**Hand-over after the visit to the regional hospital group (12 sites)**

They want a powered lumbar assist suit. It is worn over work clothes and helps to raise the trunk when someone lifts from a stoop. Stores and laundry staff lift bags and crates all day, and backs are their main cause of sick leave. The tender is for 200 suits a year. Each point below must be proved in the offer, and price then ranks the bids.

- Help: 18 kgf of pull along the back while the wearer rises at about 35 degrees a second. It starts at a press or by itself, as the wearer chooses.
- At least 25 assisted lifts before anything is renewed, and renewal on the spot. Most sites have no compressed air.
- Ready to use, no more than 4.0 kg.
- Wearers walk, twist and stoop to 90 degrees. Loads are carried against the body, so only straps and buckles may lie on chest and belly.
- Legs up to 360 mm round the shin and 410 mm just above the knee.
- Electrics run for an 8-hour shift on the power packs they already own: 5 V, 3 A, 10,000 mAh, USB-A, with an always-on mode, 62 x 88 x 24 mm.
- A latching stop within reach of one hand. The pull must be gone within 1 s, and must also go if power fails.
- If a wearer slips and hangs in the suit with his load, that puts 1,600 N between shoulders and legs. Nothing may let go.
- Indoors and dry, but with sweat and disinfectant wipes. Whatever presses on the lower back must come off for washing. Suits hang on wall hooks between shifts.
- Price: 2,000 euros a suit at most.

Processes and suppliers are open.

---

**What a lift asks for**

1. **Load cases.** A strap down the back runs about 130 mm behind the hip joints. 177 N (18 kgf) there gives 177 x 0.13 = 23 N m. Each degree of stoop takes 130 x π/180 = 2.3 mm of strap, so 35 degrees a second is 80 mm/s, or 177 x 0.08 = 14 W. The structure must bear 1,600 N, which the shin straps' buckles don't yet.

2. **Gas muscles, not motors.** A winch with 60% efficiency draws 14/0.6 = 23 W, and the issued pack gives 15 W. Hip motors need the same power, plus a frame that must follow the hips. Springs return only what the stoop puts in. A gas cylinder needs a straight rod on a bending back. Braided gas muscles bend with the wearer, and the pack only switches valves.

**Pull along a bending back**

3. **Two muscles in a narrow V.** Each is 290 mm between shoulders, with 238 mm of free braid and a 50 mm stroke. With p = 0.3 MPa, a 26 mm mean bladder diameter, fibres at 35 degrees and a tenth lost to friction, F = 0.9 p (πD²/4)(3(1−e)²/tan²35° − 1/sin²35°), where e is the contraction. The pair pulls 870 N at full length, 530 N at half stroke and 220 N at the end, less what it takes to stretch the bladders. One muscle would end at 110 N, which is too little. The bottoms stand 38 mm apart, to share one shelf and air block. The tops stand 120 mm apart, under the shoulder straps. The 8 degree lean costs 1% of the pull.

4. **Muscle ends.** A latex bladder and a polyester braid are swaged onto stainless plugs. The collar's rim locks the braid in a neck behind the plug's bead, so the pull bypasses the latex. The close-woven braid also stops the muscle's extension.

5. **Hangers.** Each top plug is screwed to a 6 mm stainless foot, with a welded frame whose slot takes a 45 mm webbing loop. The loop goes round the shoulder strap and lets the muscle align itself, so there are no bearings. The frame stands 6.5 mm off the muscle's axis, so that a driver reaches the screw.

6. **Waist plate.** Both stems pass through a bent shelf, and one strap leaves below for the legs. The pull acts 18 mm from the plate: 1,600 x 18 / (68 x 2.5²/6) = 410 MPa at the bend. Soft 304 yields at 215 MPa, so the plate is 420 stainless, 2.5 mm thick, hardened to 46 HRC. A 10 mm pad on hook tape lies behind it and peels off for washing.

7. **Anchor below the knee.** A thigh cuff would be dragged up soft flesh. A strap behind each knee is sewn to the shin band instead, where the leg widens from 47 to 52 mm radius at the knee and should stop it; the pull on the whole suit must show whether it does. The cuffs are wraps, open down the back, because a closed sleeve would not fit the range of legs. The price is about 45 mm of strap taken up when the knees straighten.

**Gas, and letting go of it**

8. **Cartridge.** A lift takes 2 muscles x 0.16 L x 3 bar x 1.8 g per litre and bar = 1.7 g, say 2 g with hoses. A 45 g cartridge gives 22 lifts, which is too few; 74 g gives about 37. It sits in a left-hip holster open at both ends, so the knob is set from above and the cartridge changed from below.

9. **Gas path.** The muscles are charged before the rise. During the 0.63 s stroke they take 2 x 0.05 L x 4 bar absolute, which is 38 L/min of free gas. A 100 L/min regulator, M7 ports and 3 mm valves serve that. The regulator ends at 3 bar, a sealed relief valve opens at 3.3, and both air blocks must be proved at 5.5. At 3 bar and full length, though, the muscles would jerk the wearer with 870 N, nearly five times the help asked. So the board, guided by the pressure sensor and by the back's angle from the tilt sensor, starts at 3 x 177/870 = 0.6 bar and reaches 3 x (177 + 120)/400 = 2.2 bar as he rises, at 35 mm of stroke, where the bladders take 120 N. That takes 2 x (0.15 x 3.2 - 0.11 x 1.6) = 0.61 L of free gas in 0.44 s, or 83 L/min if it is fed evenly, with somewhat more than 177 N midway: within the regulator's 100, but whether 2.7 bar is still left in motion must be tested. The pressure follows the angle, not the clock: if he stalled at full length, 2.2 bar would pull 870 x 2.2/3 = 640 N.

10. **Stop.** The fill valve is normally closed and the vent valve normally open. Both are fed through the latching stop on the holster's front edge, so a stop, a flat pack or a pulled power plug vents the muscles. A three-way hand valve on the hose does the same.

11. **Start.** A hand button hangs on a retractile lead. A tilt sensor sits on the waist plate, where it follows the back and not the pouch.

12. **Pouch and leads.** Valves, board and pack share a 1.5 mm aluminium tray in a pouch behind the hips. A 4 mm tube brings gas from the holster and a 6 mm hose takes it to the muscles. P-clips hold the leads of button, stop and sensor. Harness and pouch part at a hose coupler and at a sensor plug that pulls off at 20 N.

**What the price decides**

13. **No hard tools.** Straps are straight lengths off the roll. The two handed side junctions are printed in PA12, since a pair of moulds at perhaps 12,000 euros would add 60 euros to each suit in the first year. Buckles, adjusters, valves, regulator and fittings are bought.

**Making**

- Waist plate, hangers, feet, back plate, tray, lid and regulator bracket: laser-cut, and bent where needed. This asks for constant thickness, and for relief where the waist plate's bend ends inside the sheet. Edges that meet webbing are tumbled, the tray's brushed by hand.
- Plugs: turned from 303; dowel holes and the stems' cross holes drilled in a jig.
- Wedge rings: sawn from bar with one mitred end. Bladders, collars and their covers: cut from tube.
- Manifold and gallery block: milled from 6061, with straight bores from outside.
- Junctions, stop housing and stop cover: nylon powder printing.
- Straps: hot-cut webbing, sewn. Pads and flat panels: cut from sheet. Cuffs, pouch and holster shells: shaped over forms and trimmed.

**Assembly and service**

1. Fit plugs, dowels, bladder and braid; swage the collars; proof-test each muscle.
2. Weld the hangers to their feet. Fit sensor and pad to the waist plate, clamp the gallery block under its shelf with both stems, then screw on hangers and elbow, and push on tube, valve and coupler.
3. Sew the harness, hang the muscles in their loops, tie the waist plate to the side junctions, sew on the leg straps and thread them into the cuffs' adjusters.
4. Build the tray and holster, plug in the leads and test. The cartridge goes in last.
5. In service, the tray lifts out on hook tape. A worn muscle is replaced whole, after one screw and one nut.

**Check against the brief**

- 18 kgf while rising: missed over a full lift, since the stroke covers only 50/2.3 = 22 degrees of it, and missed at the end of those too. If 2.7 bar is still left in motion, the end of the stroke gives 220 x 0.9 = 200 N before the bladders take their share. Swollen by a third and shortened by a fifth, 2 mm of latex with a shear modulus of 0.4 MPa takes about 75 N from each muscle, which leaves 200 - 150 = 50 N. At 35 mm the muscle formula gives 400 N, and 400 x 0.9 - 120 = 240 N could be had, of which the board's 2.2 bar gives the 177 asked. Full help must be counted over 35/2.3 = 15 degrees only, and a pull test must prove it there. A 90 degree lift takes 90 x 2.3 = 207 mm of stroke, for which the back has no room: will full help over 15 degrees, with straight knees, do for the buyer?
- Speed of 35 degrees a second: to be tested with the whole gas path.
- Start by press or posture: met, but the switch that chooses is in the pouch and is set before the suit goes on.
- 25 lifts: about 37 estimated, to be tested. A busy shift needs spare cartridges. Renewal on the spot: met, by hand.
- Mass: not shown yet. The model's 3.6 kg is 0.4 under the limit of 4.0, and the stainless buckles will take some of that, so the finished suit must be weighed.
- Stoop to 90 degrees: met only with the leg straps let out. From the setting drawn, with straight knees, that takes 60 x 2.3 + 45 = 183 mm of about 280 mm of free tail. At a shorter setting the suit itself stops the stoop. They must be set for 90 degrees with straight knees, and full help then ends at 90 - 15 = 75. Knees bent by 42 degrees slacken them by about 45 mm, more than the 35 that count, and leave no full help.
- Walking and twisting: free through the webbing; comfort to be tested.
- Chest and belly: met, only straps with their pads, adjusters and buckle.
- Leg sizes: met. Round legs of 360 and 410 mm and their cuffs, bands 470 and 540 mm long still lap by about 75 and 95 mm, and the straps would reach round legs of 400 and 460 mm.
- 8 hours on the issued pack: met. 37 Wh x 0.85 / 2.5 W = 12.6 h with the vent valve held shut throughout.
- Stop: latching and within reach, met. Venting, by the stop or by loss of power, is estimated at 0.7 s, to be tested.
- 1,600 N: missed at the shin straps' buckles. The rest is to be tested by a pull on the whole suit, seams and welds included. At the waist plate's strap bar, 1,600 x 40/8 / (2.5 x 6²/6) = 530 MPa stands against a yield near 1,250. The 20 mm acetal buckles of the shin straps share the load path and would go first. Without friction, a leg that widens by 5 mm in 55 turns its 800 N into 800 x 55/5 / 2π = 1,400 N round the strap. Even in steel, a buckle's 2.6 mm bar would then see 1,400 x 20/8 / (π x 2.6³/32) = 2,000 MPa. The buckles must be stainless steel and stouter; how much of the 1,400 N friction and the band take off them has to be worked out.
- Sweat and disinfectant: to be tested. Blackened steel adjusters would be the weak spot, so all of them are hardened stainless.
- Washable pad: met. Hook: met, by a D-ring between the shoulders.
- Price: not costed. Printed junctions, laser-cut plates, straight webbing and bought fittings serve it.

The model below still has the acetal buckles. Its release waits for the stainless ones and for the muscles' pull test, low starting pressure included; the offer also waits for the other tests, the costing and the buyer's answer.

design.py (build123d, millimetres) builds the pieces and their assembly, and ends with product, the parts list, where each made piece names the folder of its shop programs. Its other words: bodies: what moves as one, the first standing still; joins: how the copies of a body hold; joints: a tree, each at 0 in the pose drawn; holds_by: the pair that keeps a setting, or hand, or load; lifted: off the floor for this move; cables: drawn only; order: each copy with the way it comes from, and how far; show: about six seconds of the product at work; stands: false if it is held, hung or bolted down; mounted: what a wall, door or bench holds; slack: loose by nature, but captive; flexes: a piece that bends as the hinge; slings: cloth or cord fast to two bodies; yearly: how many are made in a year; spec: the ratings, loads, sizes and flows of such a product; drives: what moves each axis; tools: tool points with their payload. Part 1 of 4:

FILE: design.py
"""Gas-assisted lumbar assist suit: two braided pneumatic muscles between a shoulder harness and two knee cuffs, on a display mannequin."""
import math
from bisect import bisect
from functools import cache
from itertools import accumulate

from build123d import *


STOOP, UPRIGHT_LEAN = 28, 8  # the back's lean from the vertical: as it stands, and when upright
HIP, HIP_SPREAD, HIP_R = (-22, 135, 835), 80, 52  # middle of the hip axis, each hip from there, its ball
STAND_PLATE, STAND_AT, POLE_D, AXLE = (350, 320, 4), (5, 78), 18, (24, 270)
POLE = [(5, 0, 4), (5, 0, 575), (-22, 135, 655), HIP]  # cranked clear of the swinging pouch
POLE_KNOB = (150, 30, 26, 12)  # height, reach, diameter, length
TORSO = [(782, -198, 156, 4, 260, (3.4, 2.6)), (826, -190, 151, -9, 253, (2.7, 2.4)), (870, -180, 148, -17, 248, 2.25), (920, -165, 147, -19, 242, 2.1),
         (958, -153, 146, -14, 238, 2), (1000, -142, 141, 4, 242, 1.85), (1050, -136, 136, 29, 260, 1.75), (1100, -139, 139, 55, 286, 1.9), (1160, -152, 152, 86, 322, 2.2),
         (1220, -168, 168, 117, 352, 2.4), (1270, -184, 184, 143, 364, 2.4), (1305, -170, 170, 164, 358, 2.3), (1332, -122, 122, 188, 345, 2.2), (1356, -74, 74, 212, 335, 2), (1378, -56, 56, 236, 335, 2)]  # z, x0, x1, y0, y1, fullness
CLOTHES_T, SHIRT_LOOSE, PELVIS_W = 2.5, 1010, 44  # the shirt hangs free below that height; the pelvis inside it
SEAT = [(730, -118, 74, 108, 170, 2.2), (755, -160, 118, 68, 204, 2.4), (784, -190, 150, 40, 230, 2.6)]
SHIRT_COLLAR = [(0, 270, 1352, 70), (0, 280, 1368, 62), (0, 291, 1384, 55)]
NECK = [(0, 268, 1340, 44), (0, 305, 1385, 45), (0, 365, 1440, 48)]  # x, y, z, radius
HEAD_AT, HEAD_NOD = (4, 412, 1458), 48
HEAD = [(-112, -48, 48, -10, 84, 2.1), (-50, -68, 68, -62, 92, 2.2), (10, -77, 77, -94, 94, 2.2), (112, -77, 77, -96, 90, 2.1)]
CAP_T, CAP_TILT, CAP_RIM, VISOR = 3, 6, 18, (80, 156, 4, 12)  # visor: half width, reach, thickness, droop
THUMBS = [[(246, 426, 874, 14), (222, 426, 892, 11), (198, 436, 908, 8)], [(-274, 346, 830, 14), (-262, 378, 826, 11), (-250, 404, 808, 8)]]
SLEEVES = [[(125, 258, 1268, 44), (172, 258, 1246, 54), (222, 260, 1170, 56), (268, 266, 1082, 57)], [(-125, 252, 1270, 44), (-170, 238, 1252, 54), (-212, 218, 1183, 55), (-250, 198, 1105, 56)]]
ARMS = [[(260, 265, 1098, 40), (300, 278, 1022, 38), (316, 308, 968, 37), (290, 362, 918, 31), (258, 414, 880, 22), (228, 452, 852, 28), (200, 484, 828, 13)],
        [(-242, 202, 1122, 40), (-280, 200, 1050, 38), (-298, 226, 985, 37), (-290, 285, 908, 31), (-276, 338, 842, 22), (-268, 368, 790, 27), (-258, 396, 735, 13)]]
KNEES = [((132, 322, 448), (-200, -36, 735), (-25, 174, 3)), ((-220, 316, 468), (108, -38, 740), (-50, 154, 5))]  # right, left: centre, way up, way to the kneecap
KNEE_BEND = 21  # thigh and shin each lean so far from the leg's chord
SHIN_R, KNEE_R, THIGH_R = 47, 52, 55
LEG = [(-400, 26), (-330, 26), (-260, 33), (-190, 43), (-110, SHIN_R), (-55, SHIN_R), (0, KNEE_R), (55, THIGH_R), (110, THIGH_R), (190, 62), (270, 69)]  # along the limb from the knee, radius
SHORTS_HEM = (258, 76)
SHOES = [((268, 114), 5), ((-214, 100), 9)]  # heel, turn of the toes to the wearer's left
SHOE = [(0, -44, 44, 0, 112, 3, 22), (70, -47, 47, 0, 108, 3, 22), (120, -50, 50, 0, 104, 2.8, 22), (180, -54, 54, 0, 72, 2.8, 20), (280, -47, 47, 4, 50, 2.8, 20)]

# ---- Muscles. On the back, x is across, n toward the body and s up the spine, from the middle of the waist plate's shelf
SHELF_AT = (0, -33, 1015)
FOOT_X, MUSCLE_LEAN, STROKE = 19, 8, 50
BLADDER_BORE, BLADDER_WALL = 24, 2
BRAID_L, BRAID_T, WEAVE_D, STRANDS = 282, 0.8, (29.9, 30.7), 10  # low and high in the weave; strands each way
BRAID_ANGLE = 35  # off the axis: the muscle swells from 30 to 40 mm over its stroke
# The braid is the muscle's length stop: 24 bundles each way, 3.1 wide, lie edge to edge at that angle. It is drawn shut before it is swaged, and gives 5 mm more at the most
FLANGE_D, FLANGE_L = 30.5, 4
# The collar is swaged in two bands: its rim locks the braid in the plug's neck, behind the bead, and its waist squeezes the bladder by 30%, by 15% at its thinnest
NECK_D, NECK_L, BEAD_D, BEAD_END, BEAD_SLOPE = 24, 3.5, 27, 8, 1.5  # lengths from the flange
BARB_D, BARB_L, BARB_GROOVE, BARB_GROOVES = 24.6, 22, (23.6, 2), (11.5, 16.5)  # groove: diameter, width; their places
BLADDER_L = BRAID_L - 2 * BEAD_END
COLLAR_TUBE, COLLAR_L, SWAGE_GAP = (33, 1), 22, 0.6  # as cut, it passes over the flange; the braid's room once it is swaged
COVER_BORE, COVER_WALL, COVER_L = 32.5, 1, 25  # stretched over the collar
PIN, PIN_AT, PIN_DEPTHS, PIN_PLAY = (4, 12), 9, (5, 8), 0.1  # a dowel clocks each plug and takes its fastener's torque; depth in the bottom and the top plug
PLUG_HOLLOW, PLUG_BORE = (16, 9), 3.5
BORES, STEM_PLAY = (12, 10), 0.04  # the stem and its bore are stepped, so that no seal slides over the airway
STEM_STEP, STEM_PORT, STEM_PLAIN, STEM_L = 13.5, 16, 26, 39  # from the plug's shoulder
STEM_THREAD, STEM_RELIEF = 8, (6.4, 2)  # M8, its nut tightened to 5 N m
SEAL_BORES, SEAL_CORD, SEAL_GROOVE, SEALS_AT = (9.5, 7.5), 1.5, (1.2, 2), (10.5, 23)  # groove: from the bore's wall, width; squeezed 20%
TOP_THREAD, TOP_TAP, TOP_DRILL = 6, 12.5, 15  # M6 for the hanger
WEDGE_D, WEDGE_BORE, WEDGE_H = 26, 12.1, 4
GALLERY, AIRWAY, LINE_BORE = (68, 20, 20), 3, 4  # length, depth, height along the stem; the airway into each muscle, and the line that feeds both
GALLERY_DRILL, GALLERY_AT, BORE_STEP = 48, 9, 12.5  # the airway's length; its depth and the step's below the shelf
LEAD_IN, LEAD_INS = 30, (1.6, 0.9)  # the seals' lead-ins: angle; depth at the mouth and at the step
PORT, FEED_PORT = 5, 7  # M5, and M7 where the gas for a lift passes
PORTS = {PORT: (4.2, 8, 6), FEED_PORT: (6, 9, 7)}  # tap drill, its depth, the thread's

# ---- Hangers and waist plate
PLATE_T, WAIST_R = 2.5, 4
HANGER_IN, HANGER_OUT, HANGER_KNEE, HANGER_SLOPE, HANGER_BAR_L, HANGER_BAR = -35.5, 33, 23, 63, 54, 6
HANGER_T, HANGER_N, HANGER_TIP, LINK_BAR = 6, 6.5, 12, 5  # the frame stands just so far off the muscle's axis that a driver reaches the screw
HANGER_FOOT, HANGER_TOE, WELD_PLAY = (13, 6), 3, 0.2  # the foot's half width at the screw and at its ends; the legs' shoulders on it
WAIST_PLATE, SHELF, SHELF_BEND, SHELF_N = (110, 51, 13), (68, 28.5), 80, 13  # width, below and above the bend; shelf's width and reach
SHELF_HOLE, RELIEF = 13.5, 2
BAR, SLOT = 6, 5  # beside and of a webbing slot, where no other size is given
YOKE_SLOT_R = 2  # the corners of the slot that takes the whole pull
WAIST_SLOT_Y, EAR_LEAN = -18, 12
TILT, TILT_Y, TILT_HOLES, TILT_EAR = (36, 18, 12), -24, 28, 1.6  # the posture sensor, on the waist plate behind the gallery block
TILT_SOCKET, TILT_PLUG = (7, 6, 7), (9, 16, 5, 6)  # its keyed M8 snap-in socket: diameter, length, height; the plug's grip and its boot
SUNK_HEAD = (6.72, 1.86)  # ISO 10642 M3: the sensor's screws lie flush on the wearer's side
LUMBAR_T, LUMBAR_CORNER, PAD_TAPE = 10, 12, (80, 38, -20)  # the pad behind the waist plate; its hook tape's length, width and place

# ---- Air line from the gallery: elbow, tube, hand valve and coupler
LINE_SWING, VALVE_AT, VALVE_TURN, TUBE = 20, 66, 45, (6, 4)
VALVE_D, VALVE_L, VALVE_PLUG, TUBE_IN = 13, 46, 8, 14
VALVE_BOSS, VALVE_KNOB, COUPLER_D, COUPLER_L = 8, (18, 8), 12, 30
ELBOW_D, ELBOW_H, ELBOW_REACH, ELBOW_STOP = 12.8, 12.5, 21, 4
GASKETS, GASKET_T = {PORT: (8, 5.1), FEED_PORT: (10, 7.1)}, 0.5  # a sealing washer under every stud
STUDS, FITTINGS = {PORT: 4, FEED_PORT: 5.5}, {4: (10, 16.7, 14, 3), 6: (12, 19, 17, LINE_BORE)}  # lengths; push-in fittings by tube: across flats, height, depth of the tube, bore

# ---- Webbing: straight lengths off the roll. As it is worn, a move is a run, then a fold: (run, angle, radius, skew of the fold); right side first
WEB, WAIST_WEB, NARROW_WEB, WEB_T, THIN_T = 38, 45, 20, 1.5, 1
EYE_R, EYE_JOG, GLIDE_JOG, LAYER = 2.25, 40, 55, WEB_T + 0.1
CROSS_N, CROSS_HALF, CROSS_JOG = 23.25, 30, 15  # the right shoulder strap rides over the left
RED_AT, RED_REACH, RED_BIGHTS = 27, 30, (7, 6.5)  # along the hanger's bar; outward; radii toward the neck and outward
RED_LAP, RED_FLAT = 68, 10  # its ends on each other; its middle on each half of the shoulder strap's face
PAD_W, PAD_T, PAD_FROM, PAD_CORNER = 64, 5, 99, 14
KEEPERS = [(3, 0.5, 40), (4, 0.45, 16), (1, 0.75, 16)]  # on which run of the pad, how far along it, width
ADJUSTER_BAR, ADJUSTER_SLOT = 4, 8
YOKE_GLIDE_T, YOKE_GLIDE_EDGE = 5, 1.5  # the yoke's adjuster lies in the whole pull: its thickness, and the radius of its edges
SLIDER, ADJUSTER_LIP = (6, 2, 6), 5  # the knurled bar of shoulder and leg adjusters: from the edge of the end bar, above it, diameter; the end bar's height
BACK_PLATE, BACK_PLATE_N = [(0, 350), (26, 331), (44, 300), (44, 264), (24, 226), (0, 220)], 17  # right half: x, s
BACK_PAD, BACK_PAD_T = [(0, 346), (24, 328), (52, 300), (56, 256), (36, 220), (0, 214)], 5
NAME_PLATE, NAME_PLATE_T = [(0, 346), (25, 318), (21, 303), (0, 303)], 0.5
RING_D, RING_S, RING_R, RING_CORNER, RING_SIDE, RING_KEEPER = 5, 289, 27, 7.5, 2, 45
RING_LAP, STITCH_WINDOW = 30, (30, 14, 25)  # each end of the keeper is box-sewn through a window of the back plate: width, height, from the bridge
JUNCTION_T, JUNCTION_BARS = 3, {"waist": 12, "back": 9, "arm": 12, "tail": BAR}  # thickness and widths of the bars; the wide ones take the 200 N that tighten the harness
JUNCTION_SLOTS = {"waist": (-22, -30, 180, 45), "back": (4, 66, 103, 38), "arm": (52, 48, 23, 38), "tail": (28, -36, 264, 38)}  # x, y, way out, webbing
JUNCTION_RIB, JUNCTION_RIB_H = [(8, -24), (34, -26), (30, 22), (42, 40), (34, 60), (0, 54), (4, 14)], 3  # its raised centre
JUNCTION_VENT, JUNCTION_VENTS = (32, 6), ((-7, 28, 96), (41, 0, 94))  # x, y, way
JUNCTION_RIM, JUNCTION_BAY, JUNCTION_CORNER = 9, 9, 7  # beside the webbing; depth of the hollows in its two long edges
WAIST_STRAP, WAIST_LAP = [(13, -52, 8, 0), (35, 0, 0, 0)], 17
YOKE_BEND, YOKE_GLIDE_AT, FORK_AT = (20, -23, 10, 0), 5, 35  # past the bend: the adjuster, the leg straps
LAP = 44  # of the eyes at the adjusters
GLIDE_AT, PAD_END = 26, 44  # from the junction to the tail's adjuster; the pad's last run
LEG_LAP, LEG_FROM, BACK_LAP = 60, (8, 0), (56, 14)  # the back strap is sewn on so far past the crossing, and so far to each side
LEG_SPLAY = [17, -19]
BACK_TURN = -10
SHOULDER_WAY = [(104, -52, 31, 2), (96, -50, 49, 25), (39, -59, 43, 20), (45, -40, 46, 17), (66, 0, 0, 0)]
BACK_WAY = [(25, 4, 95, 2), (31, -60, 21, 52), (36, 14, 36, -1), (22, 0, 0, 0)]
ARM_WAY = [(49, -84, 14, -55), (32, 35, 14, 6), (25, -79, 14, -46), (54, 0, 0, 0)]
TAIL_WAY = [[(22, -21, 23, 36), (29, -15, 48, -21)], [(24, 35, 31, -38), (63, -50, 20, 25)]]
LEG_WAY = [[(97, -65, 50, -19), (22, 26, 21, 32), (192, 46, 20, -60), (47, 0, 0, 0)], [(67, -30, 68, 37), (13, -30, 35, 39), (116, 15, 123, -25), (103, 29, 25, 50), (45, 0, 0, 0)]]
BELT_WAY = [[(25, -52, 109, -13), (45, -29, 78, 20), (15, -17, 67, 8), (42, -40, 63, -22), (30, 0, 0, 0)], [(64, -24, 22, -28), (108, -9, 25, 31), (22, -67, 73, 13), (30, 0, 0, 0)]]
FRONT_TAIL = [[(12, -15, 25, -11), (110, -61, 69, -55), (82, 12, 28, -24)], [(12, -34, 16, -9), (145, -11, 25, 30), (39, -14, 53, 0)]]
LEG_TAIL = [(14, -160, 9, 10), (14, -155, 9, -5)]
HEM = 12  # at the ends of the belt
SPARE, SPARE_KEEPER = (85, 72), 20  # the tail lies folded in three; a full stoop takes 140 of it
ARM_L, TAIL_L, LEG_L = 710, 230, 780  # cut lengths, the same right and left

# ---- Knee cuffs
CUFF_T, CUFF_HALF, CUFF_GRIP, KNEECAP = 4, 70, 0.3, 6  # the kneecap's opening is cut so deep
CUFF_OPEN, CUFF_SEAM = 4, 32  # a wrap, open down the back: each half ends so many degrees short, seen from the front seam, so far before the knee's middle
KNEE_PAD = (3, 13, 68)  # the ring round the kneecap: thickness, depth of its rim, half its length
STAY = (1.5, 56, (4, 20))  # the stiffening strip on each side of it: thickness, half its length, its edges before the knee's centre
BAND_AT, BAND_W, BAND_T = 75, 44, 3
BAND_FROM, BAND_LAP, BAND_TAB = 95, 130, 16  # degrees from the kneecap to its sewn end, and over which hook tape closes it on itself; its round end
KNEE_BUCKLES = (-84, -72)  # round the shin and the thigh from the kneecap; all are shut, as worn
KNEE_TAIL = 145  # degrees from the buckle to the tail's end: band and strap let out to 400 mm round the shin and 460 round the thigh
ANCHOR_TOP, ANCHOR_FLAT, ANCHOR_R = 118, 20, 15
ANCHOR_LAP, ANCHOR_EDGE = 46, 3  # its lower eye runs on so far past the first bend; radius of the shin strap over its edges
BUCKLE = {20: (26, 7.5, 42, 27, 19, 3.2, 2.8, 1.3, 5), 38: (43.5, 8.5, 69, 47, 31, 4, 4, 1.5, 7.5)}  # width, height, length, socket, its pocket, slot, bar, wall, mouth
LADDER, BUCKLE_WEB = {20: (3.5, 3, 2.4), 38: (4.6, 2.2, 3.2)}, 0.75  # a ladder lock's raised bar, given as SLIDER; the webbing's height in a buckle

# ---- Hip pouch: x across, y up, z out from the wearer
POUCH_AT, CLOTH_T = (-52, -48, 760), 1.5
POUCH = [(-12, -157, 157, -81, 78, (3.6, 2.6), 10), (16, -154, 154, -80, 76, (3.6, 2.6), 10), (36, -149, 149, -78, 73, (3.5, 2.6), 8), (76, -140, 140, -74, 66, (3.4, 2.6), 6)]  # z, x0, x1, y0, y1, fullness, widest at
POUCH_CROWN, ZIP_AT, ZIP_GAP, ZIP_TAPE, BASE_Y = 32, 38, 8, 16, -52
ZIP_END, ZIP_SLIDER, ZIP_PULL = 20, (18, 12, 3), (26, 8, 1.5, 8)  # open below that height; length, width, thickness, and the pull's lift
POCKET, SIDE_STRAP, PATCH, PATCH_Y = (94, 20), (96, 120, 44), (80, 36, 2), -28
FLAP, END_STRAP, PIPING = (22, 36), (120, -50, -16), (3, 112)  # over the pocket's mouth: y0, y1; from x, y0, y1; cord on the upper rim, to x each way
WING, WING_LAP = [(8, -18), (42, 14), (76, 52), (76, 96), (30, 100), (8, 68)], 25  # along, up
HANG_LOOP, PULL_TAB = (48, 8, 20), (36, 12, 14, 16)  # length, radius, width; length, sewn part, width, height on the holster's rim
HANG_LOOP_ROOT, HANG_LOOP_TAPER = (12, 45, 6, 0), 20
WINGS_AT, WING_BENDS, WING_R = (128, 138), (48, 86), 4
BELT_LAP, BELT_TAILS = 8, [[(24, -165, 4, 42), (40, 25, 60, 0), (70, 0, 0, 0)], [(60, -165, 4, 42), (40, 10, 60, 0), (91, 0, 0, 0)]]
BELT_ON_WING, BELT_RISE, BELT_BUCKLE = (48, 72), (7, 12), (-16, 249, 872)

# ---- Control unit in the pouch, from the top of its tray
TRAY, TRAY_T, TRAY_LIP, TRAY_PAD = (-112, 126, -46, 48), 1.5, 12, 3  # x0, x1, y0, y1
MANIFOLD, MANIFOLD_AT, MANIFOLD_ROWS, MANIFOLD_Y = (68, 20, 28), (-86, -24), (7, 21), -13  # rows: supply and exhaust, muscles
VALVES_X, SENSOR_X, MANIFOLD_FEET, FEET_Y = (16, 38), 56, (27, 58), -4.5  # fill and vent valve
SOLENOID, SOLENOID_SCREWS, SOLENOID_PORT = (18, 26, 25), 12, 3.5
PORT_SEAL, PORT_SEAT, M3_TAP, M3_DRILL = (4, 1), (6, 0.8), 7, 9  # O-ring 4 x 1
BOARD, BOARD_AT, BOARD_HOLES, BOARD_CORNER = (68, 60, 1.6), (13, 14), (59, 51), 3
STANDOFF, STANDOFF_D, PILLAR, LID_T, LID_SKIRT = 6, 4.2, 10, 1, 7
SOCKETS = {"fill": (-28, -16), "vent": (-28, -7.5), "pressure": (-28, 2.5), "button": (-28, 13.5), "stop": (-17, -12), "tilt": (-17, 2), "battery": (-17, 14)}  # on the board
SWITCHES = {"power": (22, 14), "mode": (22, 5), "trigger": (22, -4), "angle": (22, -14)}  # three slide switches and a trimmer
LID_WINDOWS = [((-40, -10), (-21, 21)), ((14, 30), (-19, 19))]  # fingers reach the plugs and the switches
CLIPS_AT, CLIP, CLIP_STANDOFF_D = [(-102, 9), (-76, 19), (-52, 29)], (3, 10, 1.2, 9.5, 14.5), 7.1  # P-clips on the leads of button, stop and posture sensor: cable, width, band, to the screw, to the end
SENSOR_L, LEAD_HOLE = 24, (-92, 56, 18)  # in the pouch's back, for the leads and plugs of stop and posture sensor: x, y, diameter
LEAD_COIL = (-112, -12, 42, 10, 18, 3.5)  # the button's lead is retractile: x, y, z, radius, turns, pitch
BATTERY, BATTERY_R, BATTERY_X, BATTERY_STRAP, BATTERY_LAP = (62, 88, 24), 6, 86, 25, 48
BUTTON_AT, BUTTON, BUTTON_CAP, BUTTON_TRAVEL = (-223, -50, 695), (16, 36), 9, 2
HOSE_TAGS, TAG = [((-62, -128, 886), (-52, -14, -56), 6), ((-291, 101, 809), (-40, -22, -10), 4)], 18  # place, way of the hose, its size

# ---- Holster on the left hip: x down its length, z out from the wearer
HOLSTER = [(10, -31, 31, -44, 44, 3, 0), (60, -34, 34, -55, 55, 3, 0), (110, -37, 37, -68, 68, 3, 0), (165, -40, 40, -80, 80, 2.8, 0), (196, -41, 41, -80, 80, 2.6, 0)]
HOLSTER_BACK_T, HOLSTER_AT, HOLSTER_HANG, HOLSTER_SWING = 3, 0.6, 99, 18
HOLSTER_LOOP, OUTLET = (42, 50), (19, 9, 10, 32)  # the regulator's outlet: off centre, diameter, from, to
BOTTLE_AT, BOTTLE_SLOPE = (2, 0, 21), 10
REGULATOR, KNOB, NOSE = (26, 36), (22, 14), (20, 10)  # body's side and length; knob; M20 x 1 nose
CARTRIDGE, CARTRIDGE_NECK = (40, 134), (15.9, 14)  # 74 g of CO2, neck 5/8-18 UNF
BRACKET, BRACKET_T, BRACKET_BOLTS = (30, 20, 16), 2, (70, 16)  # width, foot, past the nose
SPACER_D, LARGE_WASHER = 6, (9, 3.2, 0.8)  # the bolts clamp on spacers in the cloth

# ---- Stop: a 16 mm emergency stop button, head up before the holster, at the wearer's waist and clear of his thigh in a full stoop
STOP_THREAD, STOP_COLLAR, STOP_STEM = (16, 9.5), (20, 5), 13.1  # from its panel
STOP_HEAD, STOP_RISE, STOP_TRAVEL, STOP_NUT = (30, 14), 27, 4, 4
STOP_BLOCK, STOP_DEEP, STOP_TAB = (8.8, 17.8), 28, (2.8, 0.5, 6)  # each of two contact blocks; a solder tab
STOP_AT, STOP_EAR = (58, -55), 3  # on an ear of the holster's back, which is so much wider all round
STOP_BOX, STOP_WALL, STOP_PINCH = (32, 20, 50), 2, 0.2  # its housing: width, the button's axis from the cloth, length; cloth and lead are squeezed
STOP_GUARD = (39, 20, 10)  # diameter, and the width and sill of its finger gaps
STOP_SCREWS, STOP_BOSS, TAPPING = 40, (8, 9), (2.9, 9.5, 5.5, 2.4)  # pitch; boss: width, length; screw: diameter, length, head, its height

def section(x, y0, y1, z0, z1, n, mid, slope, side):
    """The outline across X at x: y0 to y1 wide at height mid, z0 to z1 high. n: 2 an ellipse, 3 full, 6 nearly square; (above, below) if they differ. Both halves lean in from mid by slope, the draft."""
    y, half, edges = (y0 + y1) / 2, (y1 - y0) / 2, []
    for high, power in zip((z1 - mid, z0 - mid), n if isinstance(n, tuple) else (n, n)):
        if abs(high) < 1e-6:
            edges.append(Edge.make_line((x, y1, mid), (x, y0, mid)))
            continue
        lean = min(slope * abs(high), 0.6 * half)
        turns = [k * math.pi / 400 for k in range(401)]
        rise = [abs(math.sin(t)) ** (2 / power) if 0 < k < 400 else 0 for k, t in enumerate(turns)]
        fine = [Vector(x, y + (half - lean * r) * math.copysign(abs(math.cos(t)) ** (2 / power), math.cos(t)), mid + high * r) for t, r in zip(turns, rise)]
        run = [0, *accumulate((b - a).length for a, b in zip(fine, fine[1:]))]
        spots = [(bisect(run, s := run[-1] * k / 12) - 1, s) for k in range(1, 12)]
        points = [fine[0], *(fine[i] + (fine[i + 1] - fine[i]) * ((s - run[i]) / (run[i + 1] - run[i])) for i, s in spots), fine[-1]]
        ways = [Vector(0, -lean, way * high).normalized() * (run[-1] / 12) for way in (1, -1)]
        edges.append(Edge.make_spline(points, ways, parameters=list(range(13)), scale=False))
    return Wire([edges[side < 0], Edge.make_line((x, y0, mid), (x, y1, mid))] if side else edges)


def rounded(s, depth, how):
    """Rows that close the end s over depth: a "dome", a barrel about "y" or "z" (which narrows at its tip, for draft), or "flat" with an edge of that radius."""
    x, y0, y1, z0, z1, n, mid = s
    y, out = (y0 + y1) / 2, []
    for f in (0.12, 0.2, 0.3, 0.4, 0.5, 0.6, 0.7, 0.8, 0.87, 0.93, 0.97, 0.99, 1):
        fy, fz = {"dome": (f, f), "y": (1, f), "z": (f, 1 - (1 - f) ** 4 * 1.3), "flat": (1, 1)}[how]
        edge = abs(depth) * (1 - f) * (how == "flat")
        out.append((x + depth * (1 - math.sqrt(1 - f * f)), y + (y0 - y) * fy + edge, y + (y1 - y) * fy - edge, mid + (z0 - mid) * fz + edge, mid + (z1 - mid) * fz - edge, n, mid))
    return out


def even(rows):
    """Rows at even steps, on curves that pass through the given ones and never overshoot them: a loft through uneven sections bulges."""
    flat = [(*r[:5], *(r[5] if isinstance(r[5], tuple) else (r[5], r[5])), r[6]) for r in rows]
    steps = [math.hypot(b[0] - a[0], max(abs(v - u) for u, v in zip(a[1:5], b[1:5]))) for a, b in zip(flat, flat[1:])]
    rates = [[(v - u) / h for u, v in zip(a, b)] for a, b, h in zip(flat, flat[1:], steps)]
    slopes = [rates[0], *([2 * p * q / (p + q) if p * q > 0 else 0 for p, q in zip(a, b)] for a, b in zip(rates, rates[1:])), rates[-1]]
    out, count = [], min(max(round(sum(steps) / 15), 20), 40)
    for i in range(count):
        s, k = i * sum(steps) / (count - 1), 0
        while k < len(steps) - 1 and s > steps[k]:
            s, k = s - steps[k], k + 1
        t, h = s / steps[k], steps[k]
        r = [(1 + 2 * t) * (1 - t) ** 2 * a + t * (1 - t) ** 2 * h * p + t * t * (3 - 2 * t) * b + t * t * (t - 1) * h * q for a, b, p, q in zip(flat[k], flat[k + 1], slopes[k], slopes[k + 1])]
        out.append((*r[:5], (r[5], r[6]), r[7]))
    return out


def laid(rows, wall, start, end, past):
    rows = [(*r[:5], r[5] if len(r) > 5 else 2.5, r[6] if len(r) > 6 else (r[3] + r[4]) / 2) for r in rows]
    if wall:
        slope = lambda k, i: (rows[min(k + 1, len(rows) - 1)][i] - rows[max(k - 1, 0)][i]) / (rows[min(k + 1, len(rows) - 1)][0] - rows[max(k - 1, 0)][0])
        rows = [(r[0], *(r[i] + wall * math.hypot(1, slope(k, i)) * (1 if i % 2 else -1) for i in range(1, 5)), *r[5:]) for k, r in enumerate(rows)]
    for way, how in ((1, start), (-1, end)):
        first, rest = (rows[0], rows[1:]) if way > 0 else (rows[-1], rows[-2::-1])
        first = (first[0] + way * (wall if how else -past * bool(wall)), *first[1:])
        rows = ((rounded(first, way * max(how[0] - wall, 1), how[1]) if how else [first]) + rest)[::way]
    return even(rows)


def body(rows, wall=0.0, start=None, end=None, side=0, past=1.0, draft=1.5, at=Plane.XY):
    """A smooth solid along X through rows (x, y0, y1, z0, z1, n, mid); n and mid may be left off; mid = z0 (a flat bottom) is for solid bodies with square or dome ends only.
    start, end: (depth, "dome", "y", "z" or "flat") closes that end inside the first or last x, round or with an edge radius, and the next row lies further in than depth; None cuts it square and leaves it open.
    With wall: the room inside, which runs past an open end. side: 1 or -1 gives only what lies above or below mid; a room then reaches 1 past it, so that a half shell is the one less the other. at: where X, Y and Z lie."""
    rows = [(*r[:6], r[6] - side * bool(wall)) for r in laid(rows, wall, start, end, past)]
    near = [(rows[max(k - 1, 0)], rows[min(k + 1, len(rows) - 1)]) for k in range(len(rows))]
    steep = [min(math.hypot(1, max(abs(b[1] - a[1]), abs(b[2] - a[2])) / (b[0] - a[0])), 4) for a, b in near]
    return Solid.make_loft([at * section(*r, math.tan(math.radians(draft)) * s, side) for r, s in zip(rows, steep)])


UP, DOWN = (Align.CENTER, Align.CENTER, Align.MIN), (Align.CENTER, Align.CENTER, Align.MAX)
UPRIGHT = Plane((0, 0, 0), x_dir=(0, 0, 1), z_dir=(0, 1, 0))
SIDES = (1, -1)  # right, left


def sin(angle):
    return math.sin(math.radians(angle))


def cos(angle):
    return math.cos(math.radians(angle))


def tan(angle):
    return math.tan(math.radians(angle))


def spot(place, *point):
    return (place * Pos(*point)).position


def heading(place, *way):
    return spot(place, *way) - place.position


def flipped(place):
    """The same frame on the wearer's other side."""
    plane = Plane(place)
    return Plane(*((-v.X, v.Y, v.Z) for v in (plane.origin, plane.x_dir, plane.z_dir))).location


def handed(moves, side):
    return [(run, angle, radius, side * skew) for run, angle, radius, skew in moves]


def room(x=(-500, 500), y=(-500, 500), z=(-500, 500)):
    low, high = zip(*map(sorted, (x, y, z)))
    return Solid.make_box(*(b - a for a, b in zip(low, high)), Plane(low))


def turned(profile):
    """A piece of revolution about Z, from its half section (r, z)."""
    with BuildPart() as piece:
        with BuildSketch(Plane.XZ):
            Polygon(*profile, align=None)
        revolve(axis=Axis.Z)
    return piece.part


def sleeve(outside, bore, length):
    with BuildPart() as piece:
        Cylinder(outside / 2, length, align=UP)
        Cylinder(bore / 2, length, align=UP, mode=Mode.SUBTRACT)
    return piece.part


def drilled(place, d, depth, thread=0, tapped=0):
    """In the piece being built: a hole from that place down its z, with its thread."""
    for size, deep in ((d, depth), (thread, tapped))[:1 + bool(thread)]:
        add(Solid.make_cylinder(size / 2, deep, Plane(place * Pos(0, 0, -deep))), mode=Mode.SUBTRACT)


def shield(half, corner):
    """A symmetric outline from its right half, with round corners."""
    with BuildSketch() as outline:
        Polygon(*half[::-1], *[(-x, y) for x, y in half if x], align=None)
        fillet(outline.vertices(), corner)
    return outline.sketch


def k_factor(radius, thick):
    return 0.38 if radius <= thick else 0.43 if radius <= 3 * thick else 0.5


def allowance(angle, radius, thick):
    return math.radians(abs(angle)) * (radius + k_factor(radius, thick) * thick)


def folded(blank, thick, bends=()):
    """A flat blank with its bends (y, way, angle, radius, half width): what lies beyond y that way folds up."""
    with BuildPart() as sheet:
        extrude(blank, amount=thick, dir=(0, 0, 1))
        for y, way, angle, radius, half in bends:
            taken = way * allowance(angle, radius, thick)
            axis = Axis((0, y, thick + radius if angle > 0 else -radius), (math.copysign(1, way * angle), 0, 0))
            flange = Compound(sheet.part.intersect(room((-half, half), (y + taken, y + way * 400))).solids())
            root = sheet.part.intersect(room((-half, half), (y, y + taken))).faces().filter_by(Axis.Y).group_by(Axis.Y)[0 if way > 0 else -1]
            add(room((-half, half), (y, y + way * 400)), mode=Mode.SUBTRACT)
            revolve(root, axis, abs(angle))
            add(flange.translate((0, -taken, 0)).rotate(axis, abs(angle)))
    return sheet.part


def walk(moves, sense=1):
    """A strap's way along X from the origin: for each run and each bend, its cross-lines as (middle, along the fold, face)."""
    at, way, face, fold, lines = Vector(), Vector(sense, 0, 0), Vector(0, 0, 1), Vector(0, sense, 0), []
    for run, angle, radius, skew in moves:
        before, at, slope = (at, fold, face), at + way * run, tan(skew)
        fold = face.cross(way) - way * slope
        lines.append([before, (at, fold, face)])
        if angle:
            axis, centre, steps = Axis((0, 0, 0), -fold), at + face * math.copysign(radius, angle), 6 + 4 * int(abs(angle) // 45)
            creep = axis.direction * (slope * radius * math.radians(abs(angle)))
            turns = [[v.rotate(axis, angle * k / steps) for v in (at - centre, fold, face)] for k in range(steps + 1)]
            lines.append([(centre + arm + creep * (k / steps), *rest) for k, (arm, *rest) in enumerate(turns)])
            way, (at, fold, face) = way.rotate(axis, angle), lines[-1][-1]
    return lines


def on_run(place, moves, k=-1, end=1):
    """The frame at the start (0) or end (1) of a strap's straight run k."""
    at, fold, face = walk(moves[:k % len(moves)] + [(moves[k][0] * end, 0, 0, 0)])[-1][-1]
    return place * Plane(at, fold.cross(face), face).location


def jog(run, rise, thick=WEB_T, angle=EYE_JOG):
    radius = 1.5 * thick
    turn = math.copysign(angle, rise)
    return [(run, turn, radius, 0), ((abs(rise) - 2 * radius * (1 - cos(angle))) / sin(angle), -turn, radius, 0)]


def jog_length(rise, thick=WEB_T, angle=EYE_JOG):
    return 3 * thick * sin(angle) + jog(0, rise, thick, angle)[1][0] * cos(angle)


def eye(run, way=1, clear=BAR, lap=16, radius=EYE_R, thick=WEB_T):
    """A strap's end: round a bar, and back to be sewn onto itself."""
    return [(run, 180 * way, radius, 0), *jog(clear, way * (2 * radius - thick - 0.1), thick), (lap, 0, 0, 0)]


def eye_past_bend(run, way, bend, clear, lap):
    """An eye that lies `way` from a bend of its strap, so that its end follows that bend."""
    _, angle, radius, skew = bend
    return eye(run, clear=clear)[:-1] + [(way - clear - jog_length(2 * EYE_R - LAYER), -angle, radius - math.copysign(LAYER, angle), -skew), (lap, 0, 0, 0)]


def rove(bars, leave):
    """From the origin along X, round each bar (x, z, radius) in turn, and away at that angle. The radius is negative where the strap turns down."""
    ways, runs = [0], [bars[0][0]]
    for (x0, z0, r0), (x1, z1, r1) in zip(bars, bars[1:]):
        span = math.hypot(x1 - x0, z1 - z0)
        ways.append(math.degrees(math.atan2(z1 - z0, x1 - x0) - math.asin((r1 - r0) / span)))
        runs.append(math.sqrt(span**2 - (r1 - r0)**2))
    return [(run, (after - before) % math.copysign(360, r), abs(r), 0) for run, before, after, (*_, r) in zip(runs, ways, ways[1:] + [leave], bars)]


def lock_bars(run, bar, thick=WEB_T):
    """Under a lock's end bar, round its raised bar, and back between the end bar and itself, where the pull pinches it."""
    (across, up, d), edge = bar, 2.5 * thick + 0.1
    return [(run, edge, edge), (run + across, edge + up, (d + thick) / 2), (run, edge, -1.5 * thick)]


def lock(run, bar=SLIDER):
    return rove(lock_bars(run, bar), 180)


def cut_to(length, back, fore):
    """The strap whose free end takes up what is left of that length."""
    used = sum(run + radius * math.radians(abs(angle)) / cos(skew) for run, angle, radius, skew in back + fore)
    return back, fore + [(length - used, 0, 0, 0)], WEB, WEB_T


def ending(moves, last, *args, **named):
    return moves[:-1] + last(moves[-1][0], *args, **named)


def loop(length, radius):
    """A flat closed band, with its seam in the middle of its first side."""
    return [(length / 2 - 0.2, 180, radius, 0), (length, 180, radius, 0), (length / 2 - 0.2, 0, 0, 0)]


def webbing(back, fore, width=WEB, thick=WEB_T, corner=0):
    """A straight length of webbing as it lies: its moves backward and forward from the origin."""
    ahead = walk(fore)
    behind = [[(at, -fold, face) for at, fold, face in lines[::-1]] for lines in walk(back or [(0, 0, 0, 0)], -1)[::-1]]
    spans = behind[:-1] + [[behind[-1][0], ahead[0][1]]] + ahead[1:]
    edges = [[[at + fold * (a * width / 2) + face * (b * thick / 2) for at, fold, face in lines] for a, b in ((-1, -1), (1, -1), (1, 1), (-1, 1))] for lines in spans]
    with BuildPart() as strap:
        if any(skew for *_, skew in back + fore):
            faces = [Face(Wire.make_polygon([e[k] for e in edges[k]])) for k in (0, -1)]
            for rails in edges:
                if len(rails[0]) == 2:
                    faces += [Face(Wire.make_polygon([*p, *q[::-1]])) for p, q in zip(rails, rails[1:] + rails[:1])]
                else:
                    rails = [Edge.make_spline(r, parameters=list(range(len(r)))) for r in rails]
                    faces += [Face.make_surface_from_curves(p, q) for p, q in zip(rails, rails[1:] + rails[:1])]
            add(Solid(Shell(faces)).fix())
        else:
            with BuildSketch(Plane.XZ):
                with BuildLine():
                    for rail in [[(p.X, p.Z) for p in rails[k]] for rails in edges for k in (0, 3)] + [[(e[k].X, e[k].Z) for e in edges[k][::3]] for k in (0, -1)]:
                        Line(*rail) if len(rail) == 2 else ThreePointArc(rail[0], rail[len(rail) // 2], rail[-1])
                make_face()
            extrude(amount=width / 2, both=True)
        if corner:
            tips = [(edges[-1][a][-1] + edges[-1][b][-1]) / 2 for a, b in ((0, 3), (1, 2))]
            fillet([strap.edges().sort_by_distance(tip)[0] for tip in tips], corner)
    return strap.part


# ---- The wearer

def limb(stations, count=14):
    """Round sections, evenly spaced along a smooth line through the stations (x, y, z, radius)."""
    run = [0, *accumulate(math.dist(a[:3], b[:3]) for a, b in zip(stations, stations[1:]))]
    line, girth = (Edge.make_spline(points, parameters=run) for points in ([s[:3] for s in stations], [(r, s[3], 0) for r, s in zip(run, stations)]))
    side, rings = Vector(0, 1, 0) if all(s[1] == 0 for s in stations) else Vector(1, 0, 0), []
    for k in range(count + 1):
        way = line % (k / count)
        side = side - way * side.dot(way)
        rings.append(Face(Wire.make_circle((girth @ (k / count)).Y, Plane(line @ (k / count), side, way))))
    return rings


def along_leg(rows, grow=0):
    """Stations of a bent leg, about its knee: X up the chord, Z to the kneecap."""
    return [(d * cos(KNEE_BEND), 0, -max(abs(d), 25) * sin(KNEE_BEND), r + grow) for d, r in rows]


def knee(k):
    centre, up, front = map(Vector, KNEES[k])
    return Plane(centre, up, front - up.normalized() * front.dot(up.normalized())).location


def shoe(k):
    heel, turn = SHOES[k]
    return Pos(*heel, 0) * Rot(0, 0, 90 + turn)


def thigh_top(k, grow=0):
    """The leg of the shorts, from its hem to the ball of the hip."""
    hip, hem = Vector(HIP) + Vector(SIDES[k] * HIP_SPREAD, 0, 0), spot(knee(k), *along_leg([SHORTS_HEM])[0][:3])
    long = (hem - hip).length
    with BuildPart() as shorts:
        with BuildSketch(Plane.XZ):
            with BuildLine():
                CenterArc((0, 0), HIP_R + grow, -90, 90)
                Spline((HIP_R + grow, 0), (SHORTS_HEM[1] + grow + 2, long), tangents=((0, 1), (0.1, 1)))
                Polyline((SHORTS_HEM[1] + grow + 2, long), (0, long), (0, -HIP_R - grow))
            make_face()
        revolve(axis=Axis.Z)
    return Plane(hip, z_dir=hem - hip).location * shorts.part


def axle(grow=0):
    return Solid.make_cylinder(AXLE[0] / 2 + grow, AXLE[1] + 2 * grow, Plane(Vector(HIP) - Vector(AXLE[1] / 2 + grow, 0, 0), z_dir=(1, 0, 0)))


def pole_slot():
    with BuildPart() as slot:
        with BuildSketch(Plane.YZ.offset(HIP[0])):
            Polygon(*[(HIP[1] + y, HIP[2] + z) for y, z in ((0, 14), (-120, -25), (-120, -130), (70, -130), (13, 6))], align=None)
        extrude(amount=POLE_D / 2 + 4, both=True)
    return slot.part


def make_stand():
    with BuildPart() as stand:
        with BuildSketch():
            with Locations(STAND_AT):
                RectangleRounded(*STAND_PLATE[:2], 8)
        extrude(amount=STAND_PLATE[2])
        with BuildLine() as pole:
            FilletPolyline(*POLE, radius=60)
        with BuildSketch(Plane(POLE[0])):
            Circle(POLE_D / 2)
        sweep(path=pole.wire())
        add(axle())
        with Locations(Pos(*POLE[0][:2], POLE_KNOB[0]) * Rot(0, 90, 0)):
            Cylinder(4, POLE_KNOB[1], align=UP)
            with Locations((0, 0, POLE_KNOB[1])):
                Cylinder(POLE_KNOB[2] / 2, POLE_KNOB[3])
    return stand.part


def make_shirt():
    with BuildPart() as shirt:
        add(body(TORSO, draft=0, at=UPRIGHT))
        add(body(TORSO, CLOTHES_T, draft=0, at=UPRIGHT) & room(z=(0, SHIRT_LOOSE)), mode=Mode.SUBTRACT)
        add(room((HIP[0] - PELVIS_W / 2, HIP[0] + PELVIS_W / 2), (HIP[1] - 25, HIP[1] + 25), (HIP[2] - 25, SHIRT_LOOSE + 5)))
        add([axle(0.05), pole_slot()], mode=Mode.SUBTRACT)
        for stations in SLEEVES + [SHIRT_COLLAR]:
            loft(limb(stations, 7))
    return shirt.part


def make_seat():
    with BuildPart() as seat:
        add(body(SEAT, start=(6, "flat"), draft=0, at=UPRIGHT))
        add([body(SEAT, CLOTHES_T, start=(6, "flat"), draft=0, at=UPRIGHT), pole_slot()], mode=Mode.SUBTRACT)
    return seat.part


HEAD_FRAME = Pos(HEAD_AT) * Rot(-HEAD_NOD, 0, 0) * UPRIGHT.location


def skull(grow=0):
    return body(HEAD, wall=-grow, start=(40, "dome"), end=(85, "dome"), draft=0)


def make_head():
    with BuildPart() as head:
        add(HEAD_FRAME * skull())
        loft(limb(NECK, 4))
    return head.part


def make_cap():
    rim = Pos(CAP_RIM, 0, 0) * Rot(0, -CAP_TILT, 0)
    half, reach, thick, droop = VISOR
    with BuildPart() as cap:
        add(skull(CAP_T))
        add(rim * room((0, 200)), mode=Mode.INTERSECT)
        with BuildSketch(Plane(rim * Pos(4, 0, 40) * Rot(0, 90 - droop, 0))):
            with Locations((40 - (reach + 20) / 2, 0)):
                RectangleRounded(reach - 20, 2 * half, 60)
        extrude(amount=thick)
        add(skull(), mode=Mode.SUBTRACT)
    return cap.part


def make_arm(k):
    with BuildPart() as arm:
        loft(limb(ARMS[k], 18))
        loft(limb(THUMBS[k], 4))
    return arm.part


def make_leg():
    with BuildPart() as leg:
        loft(limb(along_leg(LEG), 26))
    return leg.part


def make_shorts_leg(k):
    with BuildPart() as shorts:
        add(thigh_top(k))
        add([thigh_top(k, -CLOTHES_T), axle(0.05)], mode=Mode.SUBTRACT)
    return shorts.part


def make_shoe():
    with BuildPart() as piece:
        add(body(SHOE, start=(40, "z"), end=(55, "dome"), draft=0))
    return piece.part


# ---- Where things lie

BACK = Pos(SHELF_AT) * Rot(-STOOP, 0, 0)
ON_BACK = BACK * Rot(90, 0, 0)  # x across, y up the spine, z outward
MUSCLES = [BACK * Pos(side * FOOT_X, 0, 0) * Rot(0, side * MUSCLE_LEAN, 0) for side in SIDES]
SHELF_HALF = PLATE_T / 2 / cos(MUSCLE_LEAN)
FOOT_Z = SHELF_HALF + WEDGE_H  # the bottom plug's shoulder, along the muscle
BRAID_Z = FOOT_Z + FLANGE_L
TOP_Z = BRAID_Z + BRAID_L + FLANGE_L
CLOCKED = [m * Rot(0, 0, 180 * k) for k, m in enumerate(MUSCLES)]  # x away from the spine
PLUG_ENDS = [[m * Pos(0, 0, FOOT_Z) for m in CLOCKED], [m * Pos(0, 0, TOP_Z) * Rot(0, 180, 0) for m in CLOCKED]]  # bottom, top: z from the shoulder into the muscle
NUT_Z = -SHELF_HALF - GALLERY[2]
GALLERY_S = -(SHELF_HALF + GALLERY_AT) * cos(MUSCLE_LEAN)
HANGERS = [m * Pos(0, HANGER_N, TOP_Z + HANGER_T) * Rot(90, 180 * k, 0) for k, m in enumerate(MUSCLES)]  # the left one is the right one turned over
HANGER_LINK = Pos(HANGER_IN, HANGER_KNEE) * Rot(0, 0, HANGER_SLOPE) * Pos(RED_AT, 0)
WAIST = BACK * Pos(0, SHELF_N, -PLATE_T / 2 - WAIST_R) * Rot(180 - SHELF_BEND, 0, 0) * Pos(0, 0, -WAIST_R - PLATE_T)
GALLERY_END = Pos(GALLERY[0] / 2, 0, GALLERY_S) * Rot(0, 90, 0)
GALLERY_OUTLET = Pos(0, -GALLERY[1] / 2, GALLERY_S) * Rot(90, 0, 0)
ON_GASKET = Pos(0, 0, GASKET_T)
ELBOW = BACK * GALLERY_OUTLET * ON_GASKET * Rot(0, 0, -90 - LINE_SWING)
AIR_LINE = ELBOW * Pos(0, 0, ELBOW_H) * Rot(0, 90, 0) * Rot(0, 0, -90)  # z along the tube
VALVE = AIR_LINE * Pos(0, 0, VALVE_AT) * Rot(0, 0, VALVE_TURN)

RED_DROP = CROSS_N + WEB_T - HANGER_N
RED_LOOP = HANGERS[0] * HANGER_LINK * Pos(0, 0, -RED_DROP) * Rot(0, 0, 90)
RED_X, RED_S, _ = Plane(ON_BACK).to_local_coords(RED_LOOP.position)
CROSS_SLOPE = HANGER_SLOPE - MUSCLE_LEAN
CROSS_S = RED_S - RED_X * sin(CROSS_SLOPE) / cos(CROSS_SLOPE)
CROSSINGS = [ON_BACK * Pos(0, CROSS_S, -CROSS_N) * Rot(0, 0, 90 - side * (90 - CROSS_SLOPE)) for side in SIDES]
BACK_TOP = CROSSINGS[1] * Pos(-BACK_LAP[0], 0, WEB_T) * Rot(0, 0, 180 + BACK_TURN)

WAIST_EYE = WAIST * Pos(WAIST_PLATE[0] / 2 - BAR, WAIST_SLOT_Y, -WEB_T / 2) * Rot(0, 0, EAR_LEAN)
YOKE_EYE = WAIST * Pos(0, BAR - WAIST_PLATE[1], -WEB_T / 2) * Rot(0, 0, -90)
TILT_FRAME = WAIST * Pos(0, TILT_Y, PLATE_T)
TILT_OUTLET = Pos(0, -TILT[1] / 2, TILT_SOCKET[2]) * Rot(90, 0, 0)  # on the sensor: z down the back
JUNCTION = on_run(WAIST_EYE, WAIST_STRAP) * Rot(0, 0, 180 - JUNCTION_SLOTS["waist"][2]) * Pos(-JUNCTION_SLOTS["waist"][0], -JUNCTION_SLOTS["waist"][1], WEB_T / 2)
ADJUSTER_PITCH = ADJUSTER_BAR + ADJUSTER_SLOT
ABOUT, FLIP = Rot(0, 0, 180), Rot(180, 0, 0)


def sided(place, k):
    return flipped(place) if k else place


def junction_slot(name, k):
    """Where a strap leaves that slot of a side junction."""
    x, y, way, _ = JUNCTION_SLOTS[name]
    return sided(JUNCTION * Pos(x, y, -WEB_T / 2) * Rot(0, 0, way), k)


def after_eye(place, moves):
    """An adjuster that hangs by its first bar in the eye at a strap's end."""
    return on_run(place, moves) * Pos(ADJUSTER_PITCH - ADJUSTER_BAR / 2, 0, WEB_T / 2)


def shoulder_adjuster(k):
    return after_eye(CROSSINGS[k], handed(SHOULDER_WAY, SIDES[k]))


def glide(run, rise=PLATE_T + WEB_T, wider=0):
    """Under an adjuster's outer bars and over its middle one."""
    return jog(run - wider, rise, angle=GLIDE_JOG) + jog(ADJUSTER_BAR + 1 + 2 * wider, -rise, angle=GLIDE_JOG)


def glide_length(rise=PLATE_T + WEB_T):
    return 2 * jog_length(rise, angle=GLIDE_JOG) + ADJUSTER_BAR + 1


def tail_glide(k):
    return junction_slot("tail", k) * Pos(GLIDE_AT + glide_length() / 2, 0, WEB_T / 2)


YOKE_RISE = YOKE_GLIDE_T + WEB_T + LAYER  # both layers go through its adjuster
YOKE_LAP = FORK_AT + LEG_LAP - YOKE_GLIDE_AT - glide_length(YOKE_RISE)
YOKE_WAY = [YOKE_BEND, *glide(YOKE_GLIDE_AT, YOKE_RISE), (YOKE_LAP, 0, 0, 0)]
YOKE_GLIDE = on_run(YOKE_EYE, YOKE_WAY, 1) * Pos(glide_length(YOKE_RISE) / 2, 0, WEB_T / 2 + LAYER)
LEG_TOPS = [on_run(YOKE_EYE, YOKE_WAY) * Pos(-LEG_LAP, 0, side * WEB_T) * Rot(0, 0, splay) * Pos(start, 0, 0) for side, splay, start in zip(SIDES, LEG_SPLAY, LEG_FROM)]


def band_frame(upper):
    """On a leg: z along the thigh or the shin at the middle of its band, x to the front."""
    way = 1 if upper else -1
    return Rot(0, way * KNEE_BEND, 0) * Pos(way * BAND_AT, 0, 0) * Rot(0, 90, 0) * ABOUT


def band_radius(upper):
    """Over the cuff and both layers of its band."""
    return (THIGH_R if upper else SHIN_R) - CUFF_GRIP + CUFF_T + 2 * BAND_T


def anchor_way():
    """Up the back of a cuff: from the lower edge of the shin's strap, straight across the hollow of the knee, and free over the thigh's strap. Its frame on the leg, and its moves."""
    low, high = (band_frame(upper) * Pos(-band_radius(upper) - lift - WEB_T / 2, 0, 0) * Rot(0, -90, 0) for upper, lift in enumerate((-BAND_T, THIN_T)))
    start = low * Pos(-NARROW_WEB / 2, 0, 0)
    bends = [spot(start.inverse() * end, way * ANCHOR_FLAT, 0, ANCHOR_R) for end, way in ((low, 1), (high, -1))]
    return start, rove([(at.X, at.Z, ANCHOR_R) for at in bends], 2 * KNEE_BEND) + [(ANCHOR_TOP - BAND_AT + ANCHOR_FLAT, 0, 0, 0)]


def leg_adjuster(k):
    start, moves = anchor_way()
    return after_eye(knee(k) * start, moves)


POUCH_FRAME = Pos(POUCH_AT) * Rot(90, 0, 0)
UNIT = POUCH_FRAME * Pos(0, 0, TRAY_PAD + TRAY_T)
BLOCK = UNIT * Pos(MANIFOLD_AT)
BOARD_FRAME = UNIT * Pos(*BOARD_AT, STANDOFF - TRAY_T)
WING_FRAMES = [POUCH_FRAME * Pos(side * x, 0, -2 * CLOTH_T) * Rot(0, 0, -90 * side) for side, x in zip(SIDES, WINGS_AT)]
BELT_FRAME = Pos(BELT_BUCKLE) * Rot(-90, 0, 0)  # its plug toward the right hip


def belt_start(k):
    along, up = BELT_ON_WING
    return WING_FRAMES[k] * Pos(0, 0, -WING_R) * Rot(-WING_BENDS[k], 0, 0) * Pos(-SIDES[k] * up, along, WING_R + CLOTH_T + WEB_T / 2) * Rot(0, 0, 90 + SIDES[k] * BELT_RISE[k])


def holster_frames():
    """The holster's loop on the belt, and the holster."""
    on_belt = on_run(belt_start(1), BELT_WAY[1], 1, HOLSTER_AT)
    return on_belt * Pos(0, 0, WEB_T) * Rot(180, 0, 0) * Rot(0, 0, 90), on_belt * Pos(0, 0, 1.5 * WEB_T + HOLSTER_BACK_T) * Rot(0, 0, 90 - HOLSTER_SWING) * Pos(-HOLSTER_HANG, 0, 0)


HOLSTER_LOOP_FRAME, HOLSTER_FRAME = holster_frames()
STOP_SEAT, STOP_PANEL = HOLSTER_FRAME * Plane(STOP_AT, (0, -1, 0), (-1, 0, 0)).location, Pos(0, STOP_BOX[1], STOP_BOX[2] / 2)  # y outward, z up
STOP_FRAME = STOP_SEAT * STOP_PANEL
STOP_STUDS = [Pos(0, 0, side * STOP_SCREWS / 2) * Rot(90, 0, 0) for side in SIDES]  # z through the cloth
STOP_SUNK = Pos(0, 0, HOLSTER_BACK_T + STOP_WALL - TAPPING[3] - 2 * STOP_PINCH)  # on a stud: its screw's seat
STOP_OUTLET = Pos(STOP_BOX[0] / 4, CLIP[0] / 2 - STOP_PINCH, -STOP_BOX[2] / 2)
BOTTLE = Pos(BOTTLE_AT) * Rot(0, 90 - BOTTLE_SLOPE, 0)  # in the holster: z from the knob down the cartridge
BRACKET_U = KNOB[1] + REGULATOR[1]
BRACKET_BEND = 90 - BOTTLE_SLOPE
BRACKET_RISE = (spot(BOTTLE, 0, 0, BRACKET_U).Z - 2 * BRACKET_T * (1 - cos(BRACKET_BEND))) / sin(BRACKET_BEND)  # from the bend to the nose
BRACKET_X = spot(BOTTLE, 0, 0, BRACKET_U).X + BRACKET_RISE * cos(BRACKET_BEND) + 2 * BRACKET_T * sin(BRACKET_BEND)
BOARD_SPOTS = [(x * BOARD_HOLES[0] / 2, y * BOARD_HOLES[1] / 2) for x in SIDES for y in SIDES]
TILT_SPOTS = [(side * TILT_HOLES / 2, TILT_Y) for side in SIDES]
STANDOFF_SPOTS = [(BOARD_AT[0] + x, BOARD_AT[1] + y) for x, y in BOARD_SPOTS]
CLIP_FRAMES = [UNIT * Pos(*at, STANDOFF - TRAY_T) * Rot(0, 0, 90) for at in CLIPS_AT]
CLIP_SPOTS = [(x, y + CLIP[3]) for x, y in CLIPS_AT]
FOOT_SPOTS = [(MANIFOLD_AT[0] + x, MANIFOLD_AT[1] + FEET_Y) for x in MANIFOLD_FEET]
VALVE_SEATS = [Pos(x, 0, MANIFOLD[2] / 2) * Rot(-90, 0, 0) for x in VALVES_X]  # on the manifold: z out of its face
VALVE_PORTS = [seat * Pos(0, MANIFOLD[2] / 2 - z, 0) for seat in VALVE_SEATS for z in MANIFOLD_ROWS]
VALVE_SCREWS = [seat * Pos(side * SOLENOID_SCREWS / 2, 0, 0) for seat in VALVE_SEATS for side in SIDES]
INLET, HOSE_PORT = (Pos(0, MANIFOLD_Y, z) * Rot(0, -90, 0) for z in MANIFOLD_ROWS)
EXHAUST, RELIEF_PORT = (Pos(MANIFOLD[0], MANIFOLD_Y, z) * Rot(0, 90, 0) for z in MANIFOLD_ROWS)
SENSOR_PORT = Pos(SENSOR_X, 0, MANIFOLD_ROWS[1]) * Rot(-90, 0, 0)
BATTERY_FRAME = UNIT * Pos(BATTERY_X, TRAY[2] + BATTERY[1] / 2 + 2, 0)


# ---- Muscles

def barb():
    """The half section of a plug's flange, neck, bead and grooved spigot, from its shoulder."""
    low, wide = BARB_GROOVE[0] / 2, BARB_GROOVE[1]
    grooves = [(r, z + step) for z in BARB_GROOVES for r, step in ((BARB_D / 2, 0), (low, 0), (low, wide), (BARB_D / 2, wide))]
    bead = [(NECK_D / 2, 0), (NECK_D / 2, NECK_L), (BEAD_D / 2, NECK_L + BEAD_SLOPE), (BEAD_D / 2, BEAD_END), (BARB_D / 2, BEAD_END)]
    spigot = [(FLANGE_D / 2, 0), *bead, *grooves, (BARB_D / 2, BARB_L - 1), (BARB_D / 2 - 1, BARB_L)]
    return [(FLANGE_D / 2 - 0.5, 0), (FLANGE_D / 2, 0.5), *[(r, FLANGE_L + z) for r, z in spigot]]


def swaged(gap, free):
    """From a plug's flange to its end, as (r, z): so far outside its neck, as tight as its bead over the land between its grooves, and else at that radius."""
    neck, waist, start, end = NECK_D / 2 + gap, BEAD_D / 2 + gap, BARB_GROOVES[0] + BARB_GROOVE[1], BARB_GROOVES[1]
    return [(neck, 0), (neck, NECK_L), (free, NECK_L + free - neck), (free, start - free + waist), (waist, start), (waist, end), (free, end + free - waist), (free, COLLAR_L)]


PIN_HOLE, PIN_REAM = Pos(-PIN_AT, 0, 0) * Rot(180, 0, 0), PIN[0] - 0.02


def make_top_plug():
    with BuildPart() as plug:
        add(turned([(0, 0), *barb(), (0, FLANGE_L + BARB_L)]))
        drilled(Rot(180, 0, 0), 5, TOP_DRILL, TOP_THREAD, TOP_TAP)
        drilled(PIN_HOLE, PIN_REAM, PIN_DEPTHS[1] + 0.5)
    return plug.part


def make_bottom_plug():
    (upper, lower), end, top = [(d - STEM_PLAY) / 2 for d in BORES], -STEM_PLAIN, FLANGE_L + BARB_L
    deep, wide = SEAL_GROOVE
    first, second = [[(x, way * wide / 2 - z) for x, way in ((r, -1), (d / 2 - deep, -1), (d / 2 - deep, 1), (r, 1))] for r, d, z in zip((upper, lower), BORES, SEALS_AT)]
    thread = [(0, -STEM_L), (STEM_THREAD / 2 - 0.8, -STEM_L), (STEM_THREAD / 2, 0.8 - STEM_L), (STEM_THREAD / 2, end - STEM_RELIEF[1]), (STEM_RELIEF[0] / 2, end - STEM_RELIEF[1])]
    stem = [(STEM_RELIEF[0] / 2, end), (lower - 0.5, end), (lower, end + 0.5), *second, (lower, -STEM_STEP - 1), (upper, -STEM_STEP), *first, (upper, 0)]
    with BuildPart() as plug:
        add(turned([*thread, *stem, *barb(), (0, top)]))
        drilled(Pos(0, 0, top), PLUG_HOLLOW[0], PLUG_HOLLOW[1])
        drilled(Pos(0, 0, top), PLUG_BORE, top + STEM_PORT + AIRWAY / 2 + 0.2)
        with Locations(Pos(0, 0, -STEM_PORT) * Rot(0, 90, 0)):
            Cylinder(AIRWAY / 2, BORES[0], mode=Mode.SUBTRACT)
        drilled(PIN_HOLE, PIN_REAM, PIN_DEPTHS[0] + 0.5)
    return plug.part


def make_bladder():
    return sleeve(BLADDER_BORE + 2 * BLADDER_WALL, BLADDER_BORE, BLADDER_L)
